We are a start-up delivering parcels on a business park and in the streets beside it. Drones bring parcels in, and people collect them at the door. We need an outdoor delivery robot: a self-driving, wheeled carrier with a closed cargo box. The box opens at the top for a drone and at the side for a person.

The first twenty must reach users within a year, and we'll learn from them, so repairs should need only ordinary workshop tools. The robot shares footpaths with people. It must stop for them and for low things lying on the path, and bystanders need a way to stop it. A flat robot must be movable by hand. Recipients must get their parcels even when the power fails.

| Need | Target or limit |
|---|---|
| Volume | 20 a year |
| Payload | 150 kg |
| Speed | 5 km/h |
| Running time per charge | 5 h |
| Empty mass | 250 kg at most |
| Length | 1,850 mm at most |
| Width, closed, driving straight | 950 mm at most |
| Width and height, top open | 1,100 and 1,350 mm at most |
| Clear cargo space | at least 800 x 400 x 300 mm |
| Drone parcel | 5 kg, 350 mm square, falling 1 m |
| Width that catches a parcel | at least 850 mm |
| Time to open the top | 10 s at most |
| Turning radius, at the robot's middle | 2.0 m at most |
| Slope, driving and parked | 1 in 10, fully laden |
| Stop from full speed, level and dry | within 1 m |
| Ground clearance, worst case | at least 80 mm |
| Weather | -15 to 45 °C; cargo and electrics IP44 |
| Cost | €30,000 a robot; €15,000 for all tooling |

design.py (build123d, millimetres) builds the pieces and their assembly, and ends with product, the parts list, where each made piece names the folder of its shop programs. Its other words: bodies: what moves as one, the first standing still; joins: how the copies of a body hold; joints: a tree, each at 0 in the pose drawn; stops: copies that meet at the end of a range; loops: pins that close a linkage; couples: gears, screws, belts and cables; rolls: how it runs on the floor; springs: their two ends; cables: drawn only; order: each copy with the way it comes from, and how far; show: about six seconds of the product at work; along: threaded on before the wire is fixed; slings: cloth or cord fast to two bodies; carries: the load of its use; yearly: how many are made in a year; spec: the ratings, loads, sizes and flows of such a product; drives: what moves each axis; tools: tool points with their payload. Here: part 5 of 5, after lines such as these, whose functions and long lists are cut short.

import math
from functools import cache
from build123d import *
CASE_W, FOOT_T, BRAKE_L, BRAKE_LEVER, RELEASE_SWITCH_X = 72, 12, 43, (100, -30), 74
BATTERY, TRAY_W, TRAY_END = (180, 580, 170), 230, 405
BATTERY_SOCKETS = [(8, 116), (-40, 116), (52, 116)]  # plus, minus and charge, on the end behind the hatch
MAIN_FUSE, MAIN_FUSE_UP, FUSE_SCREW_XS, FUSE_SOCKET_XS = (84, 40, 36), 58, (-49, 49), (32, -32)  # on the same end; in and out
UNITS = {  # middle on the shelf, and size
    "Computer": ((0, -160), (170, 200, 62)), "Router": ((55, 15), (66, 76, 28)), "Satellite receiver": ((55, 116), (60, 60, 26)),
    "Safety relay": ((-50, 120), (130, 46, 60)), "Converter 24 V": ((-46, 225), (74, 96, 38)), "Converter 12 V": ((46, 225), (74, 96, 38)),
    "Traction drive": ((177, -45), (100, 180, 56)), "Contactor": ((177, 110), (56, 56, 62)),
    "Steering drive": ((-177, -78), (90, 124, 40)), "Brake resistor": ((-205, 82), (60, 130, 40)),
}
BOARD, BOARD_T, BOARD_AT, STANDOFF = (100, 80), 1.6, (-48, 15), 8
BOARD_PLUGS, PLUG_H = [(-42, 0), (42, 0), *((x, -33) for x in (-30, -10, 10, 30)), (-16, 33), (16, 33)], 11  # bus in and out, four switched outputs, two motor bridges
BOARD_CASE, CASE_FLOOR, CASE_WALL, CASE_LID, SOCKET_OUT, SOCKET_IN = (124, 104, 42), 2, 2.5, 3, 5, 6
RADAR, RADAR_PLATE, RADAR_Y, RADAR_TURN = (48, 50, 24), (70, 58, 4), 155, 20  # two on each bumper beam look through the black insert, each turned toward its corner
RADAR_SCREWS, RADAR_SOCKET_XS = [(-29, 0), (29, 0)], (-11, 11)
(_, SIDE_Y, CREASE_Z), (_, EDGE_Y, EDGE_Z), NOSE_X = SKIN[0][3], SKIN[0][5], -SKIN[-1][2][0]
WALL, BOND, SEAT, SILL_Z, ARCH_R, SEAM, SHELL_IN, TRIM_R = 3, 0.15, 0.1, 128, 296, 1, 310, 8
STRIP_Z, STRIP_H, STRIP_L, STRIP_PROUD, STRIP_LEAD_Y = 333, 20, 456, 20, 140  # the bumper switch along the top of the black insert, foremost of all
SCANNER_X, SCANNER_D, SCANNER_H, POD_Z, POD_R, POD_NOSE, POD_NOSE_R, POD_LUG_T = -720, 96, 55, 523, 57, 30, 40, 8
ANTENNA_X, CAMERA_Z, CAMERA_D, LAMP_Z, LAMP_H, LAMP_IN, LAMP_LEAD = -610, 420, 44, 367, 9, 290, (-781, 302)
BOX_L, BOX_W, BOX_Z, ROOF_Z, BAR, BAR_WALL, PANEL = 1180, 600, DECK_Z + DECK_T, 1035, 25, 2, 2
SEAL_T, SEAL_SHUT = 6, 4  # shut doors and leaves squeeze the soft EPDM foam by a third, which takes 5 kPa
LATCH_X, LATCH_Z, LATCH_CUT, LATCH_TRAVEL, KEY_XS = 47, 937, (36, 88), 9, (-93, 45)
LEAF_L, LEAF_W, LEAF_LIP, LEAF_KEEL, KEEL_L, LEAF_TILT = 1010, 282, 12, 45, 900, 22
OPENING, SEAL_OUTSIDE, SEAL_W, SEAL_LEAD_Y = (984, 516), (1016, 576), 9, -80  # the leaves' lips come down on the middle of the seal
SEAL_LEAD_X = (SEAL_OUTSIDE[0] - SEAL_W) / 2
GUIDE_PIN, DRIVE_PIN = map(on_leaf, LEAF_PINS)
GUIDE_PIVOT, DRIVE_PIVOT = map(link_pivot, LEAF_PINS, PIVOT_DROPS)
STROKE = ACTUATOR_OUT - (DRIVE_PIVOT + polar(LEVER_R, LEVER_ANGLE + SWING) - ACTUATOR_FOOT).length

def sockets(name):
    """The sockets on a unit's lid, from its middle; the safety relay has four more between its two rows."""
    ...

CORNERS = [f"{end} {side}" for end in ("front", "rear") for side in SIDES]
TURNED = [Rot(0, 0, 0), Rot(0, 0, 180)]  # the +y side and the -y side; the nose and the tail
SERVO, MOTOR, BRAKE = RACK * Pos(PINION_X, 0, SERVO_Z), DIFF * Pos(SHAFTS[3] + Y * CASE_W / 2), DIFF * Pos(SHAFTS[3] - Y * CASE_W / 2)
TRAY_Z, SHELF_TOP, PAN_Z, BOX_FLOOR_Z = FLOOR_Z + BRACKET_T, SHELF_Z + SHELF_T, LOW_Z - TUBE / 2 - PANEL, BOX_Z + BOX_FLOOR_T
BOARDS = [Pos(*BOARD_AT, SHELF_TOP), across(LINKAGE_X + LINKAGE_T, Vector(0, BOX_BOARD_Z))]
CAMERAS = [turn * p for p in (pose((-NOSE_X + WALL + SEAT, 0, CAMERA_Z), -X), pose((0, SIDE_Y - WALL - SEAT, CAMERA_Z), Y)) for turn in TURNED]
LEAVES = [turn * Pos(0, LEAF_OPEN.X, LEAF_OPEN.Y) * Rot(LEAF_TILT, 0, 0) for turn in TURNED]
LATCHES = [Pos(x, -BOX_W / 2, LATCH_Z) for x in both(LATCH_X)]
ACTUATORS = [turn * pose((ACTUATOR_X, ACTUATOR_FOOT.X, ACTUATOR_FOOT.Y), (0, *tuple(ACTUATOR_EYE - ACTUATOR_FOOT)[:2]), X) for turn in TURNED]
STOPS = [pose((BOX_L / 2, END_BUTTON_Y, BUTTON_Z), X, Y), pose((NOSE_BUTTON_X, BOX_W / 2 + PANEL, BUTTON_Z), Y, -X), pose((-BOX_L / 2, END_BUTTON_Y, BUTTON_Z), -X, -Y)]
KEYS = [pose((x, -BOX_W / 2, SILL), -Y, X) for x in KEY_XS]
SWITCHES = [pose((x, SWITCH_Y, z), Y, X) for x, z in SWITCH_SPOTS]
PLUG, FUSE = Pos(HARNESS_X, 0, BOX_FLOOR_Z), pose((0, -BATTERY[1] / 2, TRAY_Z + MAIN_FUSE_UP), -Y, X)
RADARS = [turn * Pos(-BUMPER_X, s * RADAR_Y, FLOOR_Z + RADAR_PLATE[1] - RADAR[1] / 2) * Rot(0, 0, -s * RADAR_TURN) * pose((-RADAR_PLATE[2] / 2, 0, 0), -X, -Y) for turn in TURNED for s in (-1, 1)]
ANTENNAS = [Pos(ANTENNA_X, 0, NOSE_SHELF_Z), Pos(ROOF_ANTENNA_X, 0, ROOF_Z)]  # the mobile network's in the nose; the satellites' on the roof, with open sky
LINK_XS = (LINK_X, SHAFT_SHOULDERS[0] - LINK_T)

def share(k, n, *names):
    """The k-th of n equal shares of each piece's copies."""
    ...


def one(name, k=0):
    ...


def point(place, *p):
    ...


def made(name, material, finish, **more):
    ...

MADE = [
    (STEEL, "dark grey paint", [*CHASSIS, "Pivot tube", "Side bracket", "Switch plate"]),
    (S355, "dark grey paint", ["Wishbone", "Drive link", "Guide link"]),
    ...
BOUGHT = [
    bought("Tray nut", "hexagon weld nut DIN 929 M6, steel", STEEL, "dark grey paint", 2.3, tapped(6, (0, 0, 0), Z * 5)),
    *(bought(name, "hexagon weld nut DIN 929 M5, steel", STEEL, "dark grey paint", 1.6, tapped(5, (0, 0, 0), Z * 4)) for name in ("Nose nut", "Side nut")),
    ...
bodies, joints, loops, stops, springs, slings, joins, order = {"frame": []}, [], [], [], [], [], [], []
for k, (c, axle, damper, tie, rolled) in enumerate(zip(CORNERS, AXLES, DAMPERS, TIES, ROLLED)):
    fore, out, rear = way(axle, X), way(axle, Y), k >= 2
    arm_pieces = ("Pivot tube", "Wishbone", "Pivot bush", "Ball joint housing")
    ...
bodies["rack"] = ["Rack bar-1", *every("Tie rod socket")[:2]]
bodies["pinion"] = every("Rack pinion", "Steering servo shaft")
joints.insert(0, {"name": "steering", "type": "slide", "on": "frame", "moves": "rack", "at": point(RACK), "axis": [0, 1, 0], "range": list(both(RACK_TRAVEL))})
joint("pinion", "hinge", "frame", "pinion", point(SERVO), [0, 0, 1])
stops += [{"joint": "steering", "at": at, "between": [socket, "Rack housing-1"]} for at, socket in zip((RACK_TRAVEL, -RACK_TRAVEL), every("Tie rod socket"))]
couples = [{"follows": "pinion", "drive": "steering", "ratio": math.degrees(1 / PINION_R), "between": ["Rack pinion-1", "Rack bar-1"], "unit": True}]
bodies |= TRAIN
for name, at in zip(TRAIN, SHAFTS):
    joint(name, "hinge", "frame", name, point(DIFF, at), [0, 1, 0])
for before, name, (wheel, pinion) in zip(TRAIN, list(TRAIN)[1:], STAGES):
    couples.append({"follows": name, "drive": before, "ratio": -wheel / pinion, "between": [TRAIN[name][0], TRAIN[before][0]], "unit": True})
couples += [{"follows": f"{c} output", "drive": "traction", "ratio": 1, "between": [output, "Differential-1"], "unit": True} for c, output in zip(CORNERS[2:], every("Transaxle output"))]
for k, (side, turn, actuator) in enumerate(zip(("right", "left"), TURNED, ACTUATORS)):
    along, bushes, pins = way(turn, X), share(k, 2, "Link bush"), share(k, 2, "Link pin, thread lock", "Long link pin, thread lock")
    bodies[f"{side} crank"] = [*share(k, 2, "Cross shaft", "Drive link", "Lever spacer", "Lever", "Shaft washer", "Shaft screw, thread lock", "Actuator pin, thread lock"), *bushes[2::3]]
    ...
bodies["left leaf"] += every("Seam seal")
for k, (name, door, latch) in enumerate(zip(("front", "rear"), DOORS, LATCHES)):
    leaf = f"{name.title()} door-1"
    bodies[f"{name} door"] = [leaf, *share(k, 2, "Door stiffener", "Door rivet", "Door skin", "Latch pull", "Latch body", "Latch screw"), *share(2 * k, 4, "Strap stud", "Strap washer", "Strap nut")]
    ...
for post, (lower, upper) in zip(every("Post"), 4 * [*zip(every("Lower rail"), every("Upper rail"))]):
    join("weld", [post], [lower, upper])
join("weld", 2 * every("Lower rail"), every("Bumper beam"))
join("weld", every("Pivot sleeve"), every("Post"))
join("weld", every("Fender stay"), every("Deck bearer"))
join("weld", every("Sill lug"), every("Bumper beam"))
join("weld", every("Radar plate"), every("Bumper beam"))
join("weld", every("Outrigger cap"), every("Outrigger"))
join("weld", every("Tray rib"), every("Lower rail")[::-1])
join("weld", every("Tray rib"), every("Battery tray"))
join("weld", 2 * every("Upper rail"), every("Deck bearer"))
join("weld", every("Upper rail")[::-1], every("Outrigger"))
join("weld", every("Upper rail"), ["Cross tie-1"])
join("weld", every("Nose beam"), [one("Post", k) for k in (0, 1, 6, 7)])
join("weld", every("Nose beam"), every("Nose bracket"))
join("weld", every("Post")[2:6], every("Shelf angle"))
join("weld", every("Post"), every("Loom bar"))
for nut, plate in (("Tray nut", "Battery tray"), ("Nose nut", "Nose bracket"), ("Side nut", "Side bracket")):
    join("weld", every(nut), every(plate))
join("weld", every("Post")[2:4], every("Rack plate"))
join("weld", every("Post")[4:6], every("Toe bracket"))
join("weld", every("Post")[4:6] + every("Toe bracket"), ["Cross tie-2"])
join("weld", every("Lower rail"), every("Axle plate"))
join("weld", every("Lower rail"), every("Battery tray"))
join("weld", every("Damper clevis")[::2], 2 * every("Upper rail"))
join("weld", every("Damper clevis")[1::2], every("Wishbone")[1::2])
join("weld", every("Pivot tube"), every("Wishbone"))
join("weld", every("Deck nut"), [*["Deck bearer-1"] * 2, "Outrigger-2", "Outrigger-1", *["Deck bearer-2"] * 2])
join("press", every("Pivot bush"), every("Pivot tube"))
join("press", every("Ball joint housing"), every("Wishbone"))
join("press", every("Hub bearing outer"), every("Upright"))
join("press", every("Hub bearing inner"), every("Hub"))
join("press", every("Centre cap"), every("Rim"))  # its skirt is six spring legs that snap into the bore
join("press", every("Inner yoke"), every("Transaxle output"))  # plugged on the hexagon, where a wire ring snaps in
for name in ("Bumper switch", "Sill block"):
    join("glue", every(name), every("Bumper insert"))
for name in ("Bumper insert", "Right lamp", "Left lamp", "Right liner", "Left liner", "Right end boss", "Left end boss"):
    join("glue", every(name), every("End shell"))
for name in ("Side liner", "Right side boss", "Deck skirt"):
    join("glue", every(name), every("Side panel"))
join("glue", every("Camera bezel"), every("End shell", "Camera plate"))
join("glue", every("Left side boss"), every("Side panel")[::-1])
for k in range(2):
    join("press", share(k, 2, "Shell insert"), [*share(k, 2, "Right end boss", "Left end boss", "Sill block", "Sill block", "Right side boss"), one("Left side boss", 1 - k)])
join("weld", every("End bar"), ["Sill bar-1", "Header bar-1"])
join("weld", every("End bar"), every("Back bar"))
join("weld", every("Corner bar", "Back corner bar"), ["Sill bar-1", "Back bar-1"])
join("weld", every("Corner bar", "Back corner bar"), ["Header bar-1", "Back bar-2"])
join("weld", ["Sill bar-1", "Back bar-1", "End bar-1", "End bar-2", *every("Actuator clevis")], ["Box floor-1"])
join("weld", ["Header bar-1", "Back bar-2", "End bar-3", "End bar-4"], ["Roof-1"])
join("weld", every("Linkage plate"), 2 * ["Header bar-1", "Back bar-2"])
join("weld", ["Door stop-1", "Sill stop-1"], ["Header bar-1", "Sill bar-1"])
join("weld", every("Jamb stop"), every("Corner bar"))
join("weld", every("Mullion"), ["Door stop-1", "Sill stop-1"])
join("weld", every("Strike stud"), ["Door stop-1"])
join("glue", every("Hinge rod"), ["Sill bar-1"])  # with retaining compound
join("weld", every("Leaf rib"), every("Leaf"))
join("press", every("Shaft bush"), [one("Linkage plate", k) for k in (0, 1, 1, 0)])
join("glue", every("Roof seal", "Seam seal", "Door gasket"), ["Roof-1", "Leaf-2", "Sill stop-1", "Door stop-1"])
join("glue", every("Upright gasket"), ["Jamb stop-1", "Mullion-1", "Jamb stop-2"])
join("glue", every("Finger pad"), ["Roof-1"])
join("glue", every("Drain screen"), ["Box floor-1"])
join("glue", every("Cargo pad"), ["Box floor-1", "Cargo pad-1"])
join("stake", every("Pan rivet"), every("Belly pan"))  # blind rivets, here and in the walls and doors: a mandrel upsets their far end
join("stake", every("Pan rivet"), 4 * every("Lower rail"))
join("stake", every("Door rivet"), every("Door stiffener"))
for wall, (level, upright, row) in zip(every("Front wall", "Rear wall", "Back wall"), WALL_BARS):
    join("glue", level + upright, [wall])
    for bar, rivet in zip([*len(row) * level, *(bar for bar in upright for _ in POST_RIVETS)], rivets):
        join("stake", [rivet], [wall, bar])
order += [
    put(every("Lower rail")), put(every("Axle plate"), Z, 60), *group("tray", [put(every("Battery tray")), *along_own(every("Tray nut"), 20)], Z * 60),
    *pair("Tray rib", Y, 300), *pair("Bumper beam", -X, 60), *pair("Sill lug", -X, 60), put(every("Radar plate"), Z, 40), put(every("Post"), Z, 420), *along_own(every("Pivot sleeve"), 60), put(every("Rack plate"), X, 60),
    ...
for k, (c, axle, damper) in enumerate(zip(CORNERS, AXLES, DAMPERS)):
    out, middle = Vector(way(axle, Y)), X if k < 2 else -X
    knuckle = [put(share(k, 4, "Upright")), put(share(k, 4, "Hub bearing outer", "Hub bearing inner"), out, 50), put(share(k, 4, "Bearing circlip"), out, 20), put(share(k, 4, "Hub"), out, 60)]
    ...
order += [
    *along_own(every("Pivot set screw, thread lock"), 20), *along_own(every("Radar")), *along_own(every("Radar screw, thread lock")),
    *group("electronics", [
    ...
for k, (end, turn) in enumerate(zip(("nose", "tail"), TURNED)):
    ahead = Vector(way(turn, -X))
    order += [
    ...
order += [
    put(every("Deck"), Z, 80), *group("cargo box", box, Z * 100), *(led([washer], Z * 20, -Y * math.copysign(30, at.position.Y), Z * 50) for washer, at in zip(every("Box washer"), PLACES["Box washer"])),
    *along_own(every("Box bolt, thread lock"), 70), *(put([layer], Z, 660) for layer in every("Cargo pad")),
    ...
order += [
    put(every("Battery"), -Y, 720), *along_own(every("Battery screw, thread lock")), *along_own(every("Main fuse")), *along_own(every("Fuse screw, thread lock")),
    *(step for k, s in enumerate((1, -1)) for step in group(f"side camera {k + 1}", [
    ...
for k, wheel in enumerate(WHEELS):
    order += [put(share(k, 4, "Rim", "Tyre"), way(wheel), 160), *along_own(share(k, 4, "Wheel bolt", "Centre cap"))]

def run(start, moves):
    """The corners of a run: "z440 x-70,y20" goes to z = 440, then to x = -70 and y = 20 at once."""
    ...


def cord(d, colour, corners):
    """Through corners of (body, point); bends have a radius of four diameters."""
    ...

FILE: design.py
def cable(d, colour, a, from_a, b, from_b, on="frame"):
    """Runs from both ends meet in a straight line. The run from a lies on the body named."""
    return cord(d, colour, [(on, p) for p in run(a, from_a)] + [("frame", p) for p in run(b, from_b)[::-1]])


def socket(name, k):
    return Vector(*UNITS[name][0], SHELF_TOP + 5) + sockets(name)[k]


def port(board, k, aside=0):
    """The socket on a board's case; a double plug has a lead on each side."""
    x, y = BOARD_PLUGS[k]
    return point(BOARDS[board], x + aside * (k > 1), y + aside * (k < 2), BOARD_CASE[2] + CASE_LID + SOCKET_OUT)


def pigtail(board, k):
    return cable(4, "black", point(BOARDS[board], *BOARD_PLUGS[k], CASE_FLOOR + STANDOFF + BOARD_T + PLUG_H), "", point(BOARDS[board], *BOARD_PLUGS[k], BOARD_CASE[2] - SOCKET_IN), "")


BATTERY_PLUS, BATTERY_MINUS, BATTERY_CHARGE = ((x, -BATTERY[1] / 2 - 8, TRAY_Z + z) for x, z in BATTERY_SOCKETS)
FUSE_IN, FUSE_OUT = (point(FUSE, x, 0, MAIN_FUSE[2] + 5) for x in FUSE_SOCKET_XS)
RADAR_SOCKETS = [[point(radar, x, RADAR[1] / 2 + 5, RADAR[2] / 2) for x in RADAR_SOCKET_XS] for radar in RADARS]
DECK_PINS = [(-3, -5), (-3, 5.5), (6, 0)]  # bus, stop loop, antenna
SEAM_LEAD = [
    *(("left leaf", Vector(point(LEAVES[1], -487, -SEAL_T / 2, z))) for z in (-LEAF_LIP, -45)),
    *(("left guide link 2", Vector(point(TURNED[1], LINK_XS[1] - 3, p.X, p.Y))) for p in (GUIDE_PIVOT + (GUIDE_PIN - GUIDE_PIVOT) * part for part in (0.6, 0.25))),
]

# Supply rails and circuits
# 51.2 V, 60 A peak: battery - main fuse - isolator - contactor - traction drive (16 mm2), and from its fused output to the steering drive (12 A peak, with CAN); the minus returns from the traction drive.
#   The drive's chopper burns in the brake resistor what a full or frosty battery refuses. A tap at the isolator feeds both converters through the branch fuse (2.5 mm2), so the computer stays on after a stop.
#   The charge socket goes to the battery's fused charge port; its pilot contact tells the base board, which drops its watchdog while a plug is in.
# 24 V, 10 A, from its converter: base board (7 A fuse) - lamps, safety relay, and from it the four radars; the bus (24 V and CAN) goes on through the safety relay and the deck connector to the box board.
# 12 V, 10 A, from its converter: computer, which feeds the router, the satellite receiver, four cameras and two scanners through their data cables.
# Traction motor: three phases (6 mm2) and an encoder cable from the traction drive; a second encoder cable from the safety relay. Steering servo: one cable with phases and encoder from the steering drive.
# Stop circuit: the safety relay has three separate contacts, for the contactor's coil, the brake's 24 V and the box's 24 V. Each of its inputs has two channels.
#   Emergency stop, by any of the three buttons or by radio: all three contacts open, which cuts traction, steering and both roof actuators and sets the brake, until it is reset by hand.
#   Protective stop, by the scanner, the two radars or the bumper switch of the leading end: the contactor's and the brake's contacts open, and the box stays alive.
#   The scanners' fields grow with the speed. The radars' fields lie below them, down to the ground, over the whole width and round both corners. The bumper switches guard it while it creeps.
#   Backing off: the relay reads speed and direction from the motor's encoder. Half a second after a standstill it closes again for a move away from the tripped end, at 0.3 m/s at most; any travel toward that end trips it.
#   Drive bar: the brake's release switch and the base board's watchdog open the same two contacts, so the robot can't drive with its brake released or its charge plug in.
# Brake: in series with its contact lies the traction drive's brake output, which lifts it only once the motor holds the robot. The release knob lifts it by a Bowden cable; the lever then opens the release switch.
# Box board: each bridge runs a roof actuator and reads its potentiometer; it limits the current to 2.4 A. The seam seal and the roof seal are safety edges, each on an input: pressed, they send both leaves open again.
#   A ram that lags its command does the same. The leaves close their last 30 mm at a quarter speed, and the edges are muted for the last 4 mm. Without power, each actuator has its hand release.
#   Two outputs pull the latches and read their closed switches. Each key lock pulls its latch by a Bowden cable, without power.
# Both boards are the same. Each lies in a sealed case, with pigtails to the sockets in its lid; unused sockets are capped.
# Each of the cables is drawn as one cord with all its cores, and without its plugs and its ties to the loom bars and the frame
cables = [
    # battery circuit
    cable(7, "red", BATTERY_PLUS, "y-362", FUSE_IN, "y-362"),
    cable(7, "red", FUSE_OUT, "y-362 x-99", point(SWITCHES[0], -5.5, 0, -24), "y306 x-99"),
    cable(7, "red", point(SWITCHES[0], 5.5, 0, -24), "y306", socket("Contactor", 1), "z482 y306"),
    cable(7, "red", socket("Contactor", 0), "z478", socket("Traction drive", 9), "z478 x234 y97"),
    cable(7, "black", BATTERY_MINUS, "y-345 z494 x105 y-24", socket("Traction drive", 8), "z472 x105"),
    cable(5, "orange", point(SWITCHES[1], -4, 0, -24), "y320 x99", BATTERY_CHARGE, "y-324 x99"),
    cable(3, "grey", point(SWITCHES[1], 5, 0, -24), "y328 z445 x-58", port(0, 3), "z445"),
    cable(4, "red", point(SWITCHES[0], 4, 6.5, -24), "y322", point(SWITCHES[3], 4, 0, -24), "y322"),
    cable(4, "red", point(SWITCHES[3], -4, 0, -24), "y320 x-80 z464 y187", socket("Converter 24 V", 0), "z464"),
    cable(4, "black", socket("Traction drive", 7), "z464 x78", socket("Converter 24 V", 1), "z464 y174 x78"),
    cable(5, "orange", socket("Converter 24 V", 2), "z446", socket("Converter 12 V", 0), "z446"),
    # drives and brake
    cable(7, "orange", socket("Traction drive", 2), "z476 y-192", socket("Steering drive", 0), "z476 y-192"),
    cable(7, "orange", socket("Steering drive", 1), "z458 y-84", point(SERVO, 38, 0, 136), "x-270 y-84"),
    cable(9, "orange", socket("Traction drive", 6), "z500 y72 z422", point(MOTOR, 0, 105, 60), "y72 z422"),
    cable(5, "green", socket("Traction drive", 5), "z464", point(MOTOR, 0, 184, 34), "z464 y-36"),
    cable(5, "orange", socket("Traction drive", 3), "z476", socket("Brake resistor", 0), "z476 y-72"),
    cable(4, "violet", socket("Traction drive", 1), "z466 x144 y-72", socket("Computer", 8), "z466 x36 y-72"),
    cable(4, "yellow", socket("Safety relay", 6), "z482 y-54", socket("Traction drive", 4), "z482"),
    cable(4, "yellow", socket("Traction drive", 0), "z460 x264 y-84 z422", point(BRAKE, 0, -14, 52), "z422 y-84"),
    cable(5, "grey", point(BRAKE, BRAKE_LEVER[0], -2, -14), "y84 z416", point(SWITCHES[2], 0, 0, -24), "y300 z416 y84"),
    # base board and stop circuit
    *(pigtail(board, k) for board, used in enumerate((range(6), (0, *range(2, 8)))) for k in used),
    cable(5, "grey", socket("Converter 24 V", 3), "z453 x-96 y70", port(0, 0, 4), "z453"),
    cable(4, "violet", socket("Computer", 10), "z466", port(0, 0, -4), "z466"),
    cable(4, "grey", port(0, 5), "z464", socket("Safety relay", 2), "z464"),
    cable(6, "grey", port(0, 1), "z472", socket("Safety relay", 4), "z472"),
    cable(6, "grey", socket("Safety relay", 8), "z505 y-5", point(PLUG, *DECK_PINS[0], -24), "z505"),
    cable(4, "yellow", socket("Safety relay", 9), "z506 x60 y6", point(PLUG, *DECK_PINS[1], -24), "z506"),
    cable(4, "yellow", socket("Safety relay", 7), "z464 y168 z428", socket("Contactor", 2), "z466 y168 z428"),
    cable(3, "yellow", socket("Safety relay", 0), "z460 y54 z428", (WALL + 1 - NOSE_X, STRIP_LEAD_Y, STRIP_Z), "x-770 z428 y54"),
    cable(3, "yellow", socket("Safety relay", 3), "z476 y-42 z428", (NOSE_X - WALL - 1, -STRIP_LEAD_Y, STRIP_Z), "x756 z428 y-42"),
    cable(3, "yellow", socket("Safety relay", 1), "z464 y36 z410", (SCANNER_X, 4, POD_Z - 18), "z410 y36"),
    cable(3, "yellow", socket("Safety relay", 5), "z476 y84 z423", (-SCANNER_X, 4, POD_Z - 18), "z423 y84"),
    cable(4, "yellow", socket("Safety relay", 10), "z490 y62 x-240 z414", RADAR_SOCKETS[1][0], "z280 y62 z414"),
    cable(4, "yellow", socket("Safety relay", 13), "z488 y24 x264 z412", RADAR_SOCKETS[2][1], "z280 y24 z412"),
    *(cable(4, "yellow", RADAR_SOCKETS[2 * k][0], "z256", RADAR_SOCKETS[2 * k + 1][1], "z256") for k in range(2)),
    cable(3, "yellow", socket("Safety relay", 11), "z510 y-24 x252 z412", point(BRAKE, RELEASE_SWITCH_X, -13, -9), "z412 y-24"),
    cable(4, "green", socket("Safety relay", 12), "z456 y52 x264 z490", point(MOTOR, 0, 191, 34), "z490 y52"),
    cable(3, "blue", port(0, 2, 3.5), "z452 y48 z422", (LAMP_LEAD[0], LAMP_LEAD[1], LAMP_Z), "x-738 z422 y48"),
    cable(3, "blue", port(0, 2, -3.5), "z445 y-72 z410", (LAMP_LEAD[0], -LAMP_LEAD[1], LAMP_Z), "x-708 z410 y-72"),
    cable(3, "blue", port(0, 4, 3.5), "z458 y-48 z428", (-LAMP_LEAD[0], -LAMP_LEAD[1], LAMP_Z), "x749 z428 y-48"),
    cable(3, "blue", port(0, 4, -3.5), "z464 x-12 z434 y84", (-LAMP_LEAD[0], LAMP_LEAD[1], LAMP_Z), "x749 z434 y84"),
    # computer and sensors
    cable(5, "grey", socket("Converter 12 V", 1), "z518 y222 x0", socket("Computer", 2), "z518"),
    cable(4, "black", socket("Computer", 0), "z466 y-288", point(CAMERAS[3], 0, 0, -16), "y-288"),
    cable(4, "black", socket("Computer", 1), "z488 x-36", point(CAMERAS[2], 0, 0, -16), "y312 x-36 z488"),
    cable(4, "black", socket("Computer", 9), "z466", socket("Router", 0), "z466"),
    cable(4, "black", socket("Computer", 7), "z466 x55 z518", socket("Satellite receiver", 0), "z518"),
    cable(4, "black", socket("Computer", 3), "z466 x-204 y36 z420", point(CAMERAS[0], 0, 0, -16), "x-726 y36"),
    cable(5, "green", socket("Computer", 5), "z482 y-84 x-270 z415", (SCANNER_X, -4, POD_Z - 18), "z415 y-84"),
    cable(4, "black", socket("Computer", 4), "z470 x168 z420 y-42", point(CAMERAS[1], 0, 0, -16), "x726 y-42"),
    cable(5, "green", socket("Computer", 6), "z476 y-84 x186 z410", (-SCANNER_X, -4, POD_Z - 18), "z410 y-84"),
    cable(3, "black", socket("Router", 1), "z428", point(ANTENNAS[0], 0, 0, -12), "z398 y43 z428"),
    cable(3, "black", socket("Satellite receiver", 1), "z428 x174 y60", point(PLUG, *DECK_PINS[2], -24), "z428 y60"),
    # cargo box
    cable(6, "grey", point(PLUG, *DECK_PINS[0], 20), "z662 x576 y48", port(1, 0), "x576 y48"),
    cable(4, "yellow", point(PLUG, *DECK_PINS[1], 20), "z676 x557", point(STOPS[0], 0, -19, -33), "z676"),
    cable(4, "yellow", point(STOPS[0], 0, 19, -33), "z1000 y290", point(STOPS[1], 0, 19, -33), "z960 y290,z1000"),
    cable(4, "yellow", point(STOPS[1], 0, -19, -33), "z840 x-557", point(STOPS[2], 0, -19, -33), "z840"),
    cable(3, "black", point(PLUG, *DECK_PINS[2], 20), "z650 x582", point(ANTENNAS[1], 0, 0, -12), "z776 x582"),
    cable(5, "black", point(ACTUATORS[0], 0, -38, 104), "z719", port(1, 7), "x576 y60 z719 y187", on="right actuator"),
    cable(5, "black", point(ACTUATORS[1], 0, -38, 104), "z719", port(1, 6), "x576 z926 y270 z602 x-496 z719", on="left actuator"),
    # the seam's safety edge: down a guide link, with slack at both its pins
    cord(3, "yellow", [*SEAM_LEAD, *(("frame", p) for p in run(port(1, 2), "x562 z934 y-157 x490")[::-1])]),
    cable(3, "yellow", (SEAL_LEAD_X, SEAL_LEAD_Y, ROOF_Z), "z788", port(1, 3), "x530 z788 y-80"),
    # each latch's lead and its key's Bowden cable stand in a slack bow of 300 beside the hinge
    cable(4, "black", point(LATCHES[1], 13, 26, -50), "z750 x416 z885", port(1, 5), "x582 z782 y-262 x479 z885", on="rear door"),
    cable(4, "black", point(LATCHES[0], -13, 26, -50), "z750 x-416 z885", port(1, 4), "x566 z728 y264 z608 x-582 y-262 z794 x-479 z885", on="front door"),
    *(cable(4, "grey", point(LATCHES[k], -13 * s, 26, -50), f"z735 x{430 * s} z870", point(KEYS[k], 0, 0, -34), f"y-244 x{465 * s} z870", on=f"{end} door") for k, (end, s) in enumerate((("front", -1), ("rear", 1)))),
]

product = {
    "name": "Outdoor delivery robot",
    "yearly": 20,
    "pieces": {name: entry for entries in [*(made(name, material, finish) for material, finish, names in MADE for name in names), *BOUGHT] for name, entry in entries.items()},
    "bodies": bodies,
    "joins": joins,
    "joints": joints,
    "stops": stops,
    "loops": loops,
    "couples": couples,
    "springs": springs,
    "slings": slings,
    "cables": cables,
    "order": order,
    "rolls": {"along": [-1, 0, 0], "driven_by": "rear left wheel", "wheels": [[f"{c} wheel", one("Tyre", k)] for k, c in enumerate(CORNERS)]},
    "drives": [
        {"joint": "traction", "by": ["Traction motor stator-1", "Traction motor rotor-1"], "rated": 135, "peak": 270, "speed": 357, "brake": True},
        {"joint": "steering", "by": ["Steering servo-1", "Steering servo shaft-1"], "rated": 1550, "peak": 3000, "speed": 30},
        # a roof actuator has no brake, but a screw that locks itself
        *({"joint": f"{side} roof", "by": share(k, 2, "Actuator housing", "Actuator rod"), "rated": 500, "peak": 600, "speed": 16, "brake": True} for k, side in enumerate(("right", "left"))),
    ],
    "tools": [{"on": "Box floor-1", "at": [0, 0, BOX_FLOOR_Z], "payload_kg": 150}],
    "carries": [{"on": ["Box floor-1"], "newtons": 1470}],
    "show": [
        {"move": {"right roof": -STROKE, "left roof": -STROKE}, "seconds": 1.5},
        {"move": {"traction": -200}, "seconds": 1.5},
        {"move": {"steering": 24, "front left suspension": 4, "rear right suspension": 4}, "seconds": 0.7},
        {"move": {"steering": 0, "front left suspension": 0, "rear right suspension": 0}, "seconds": 0.7},
        {"move": {"front latch": LATCH_TRAVEL, "rear latch": LATCH_TRAVEL}, "seconds": 0.3},
        {"move": {"front door": 100, "rear door": 100, "right roof": 0, "left roof": 0}, "seconds": 1.6},
    ],
    "spec": {
        "grams": 200000,
        "size": [2 * (NOSE_X + STRIP_PROUD), None, 1200], "volts": 51.2, "watts": 400, "run_hours": 5, "use": "vehicle, outdoor", "celsius": [-15, 45],
        "ip": 44,  # of the cargo box, and of the electrics, which are sealed one by one: the chassis is open at its wheel arches
    },
}
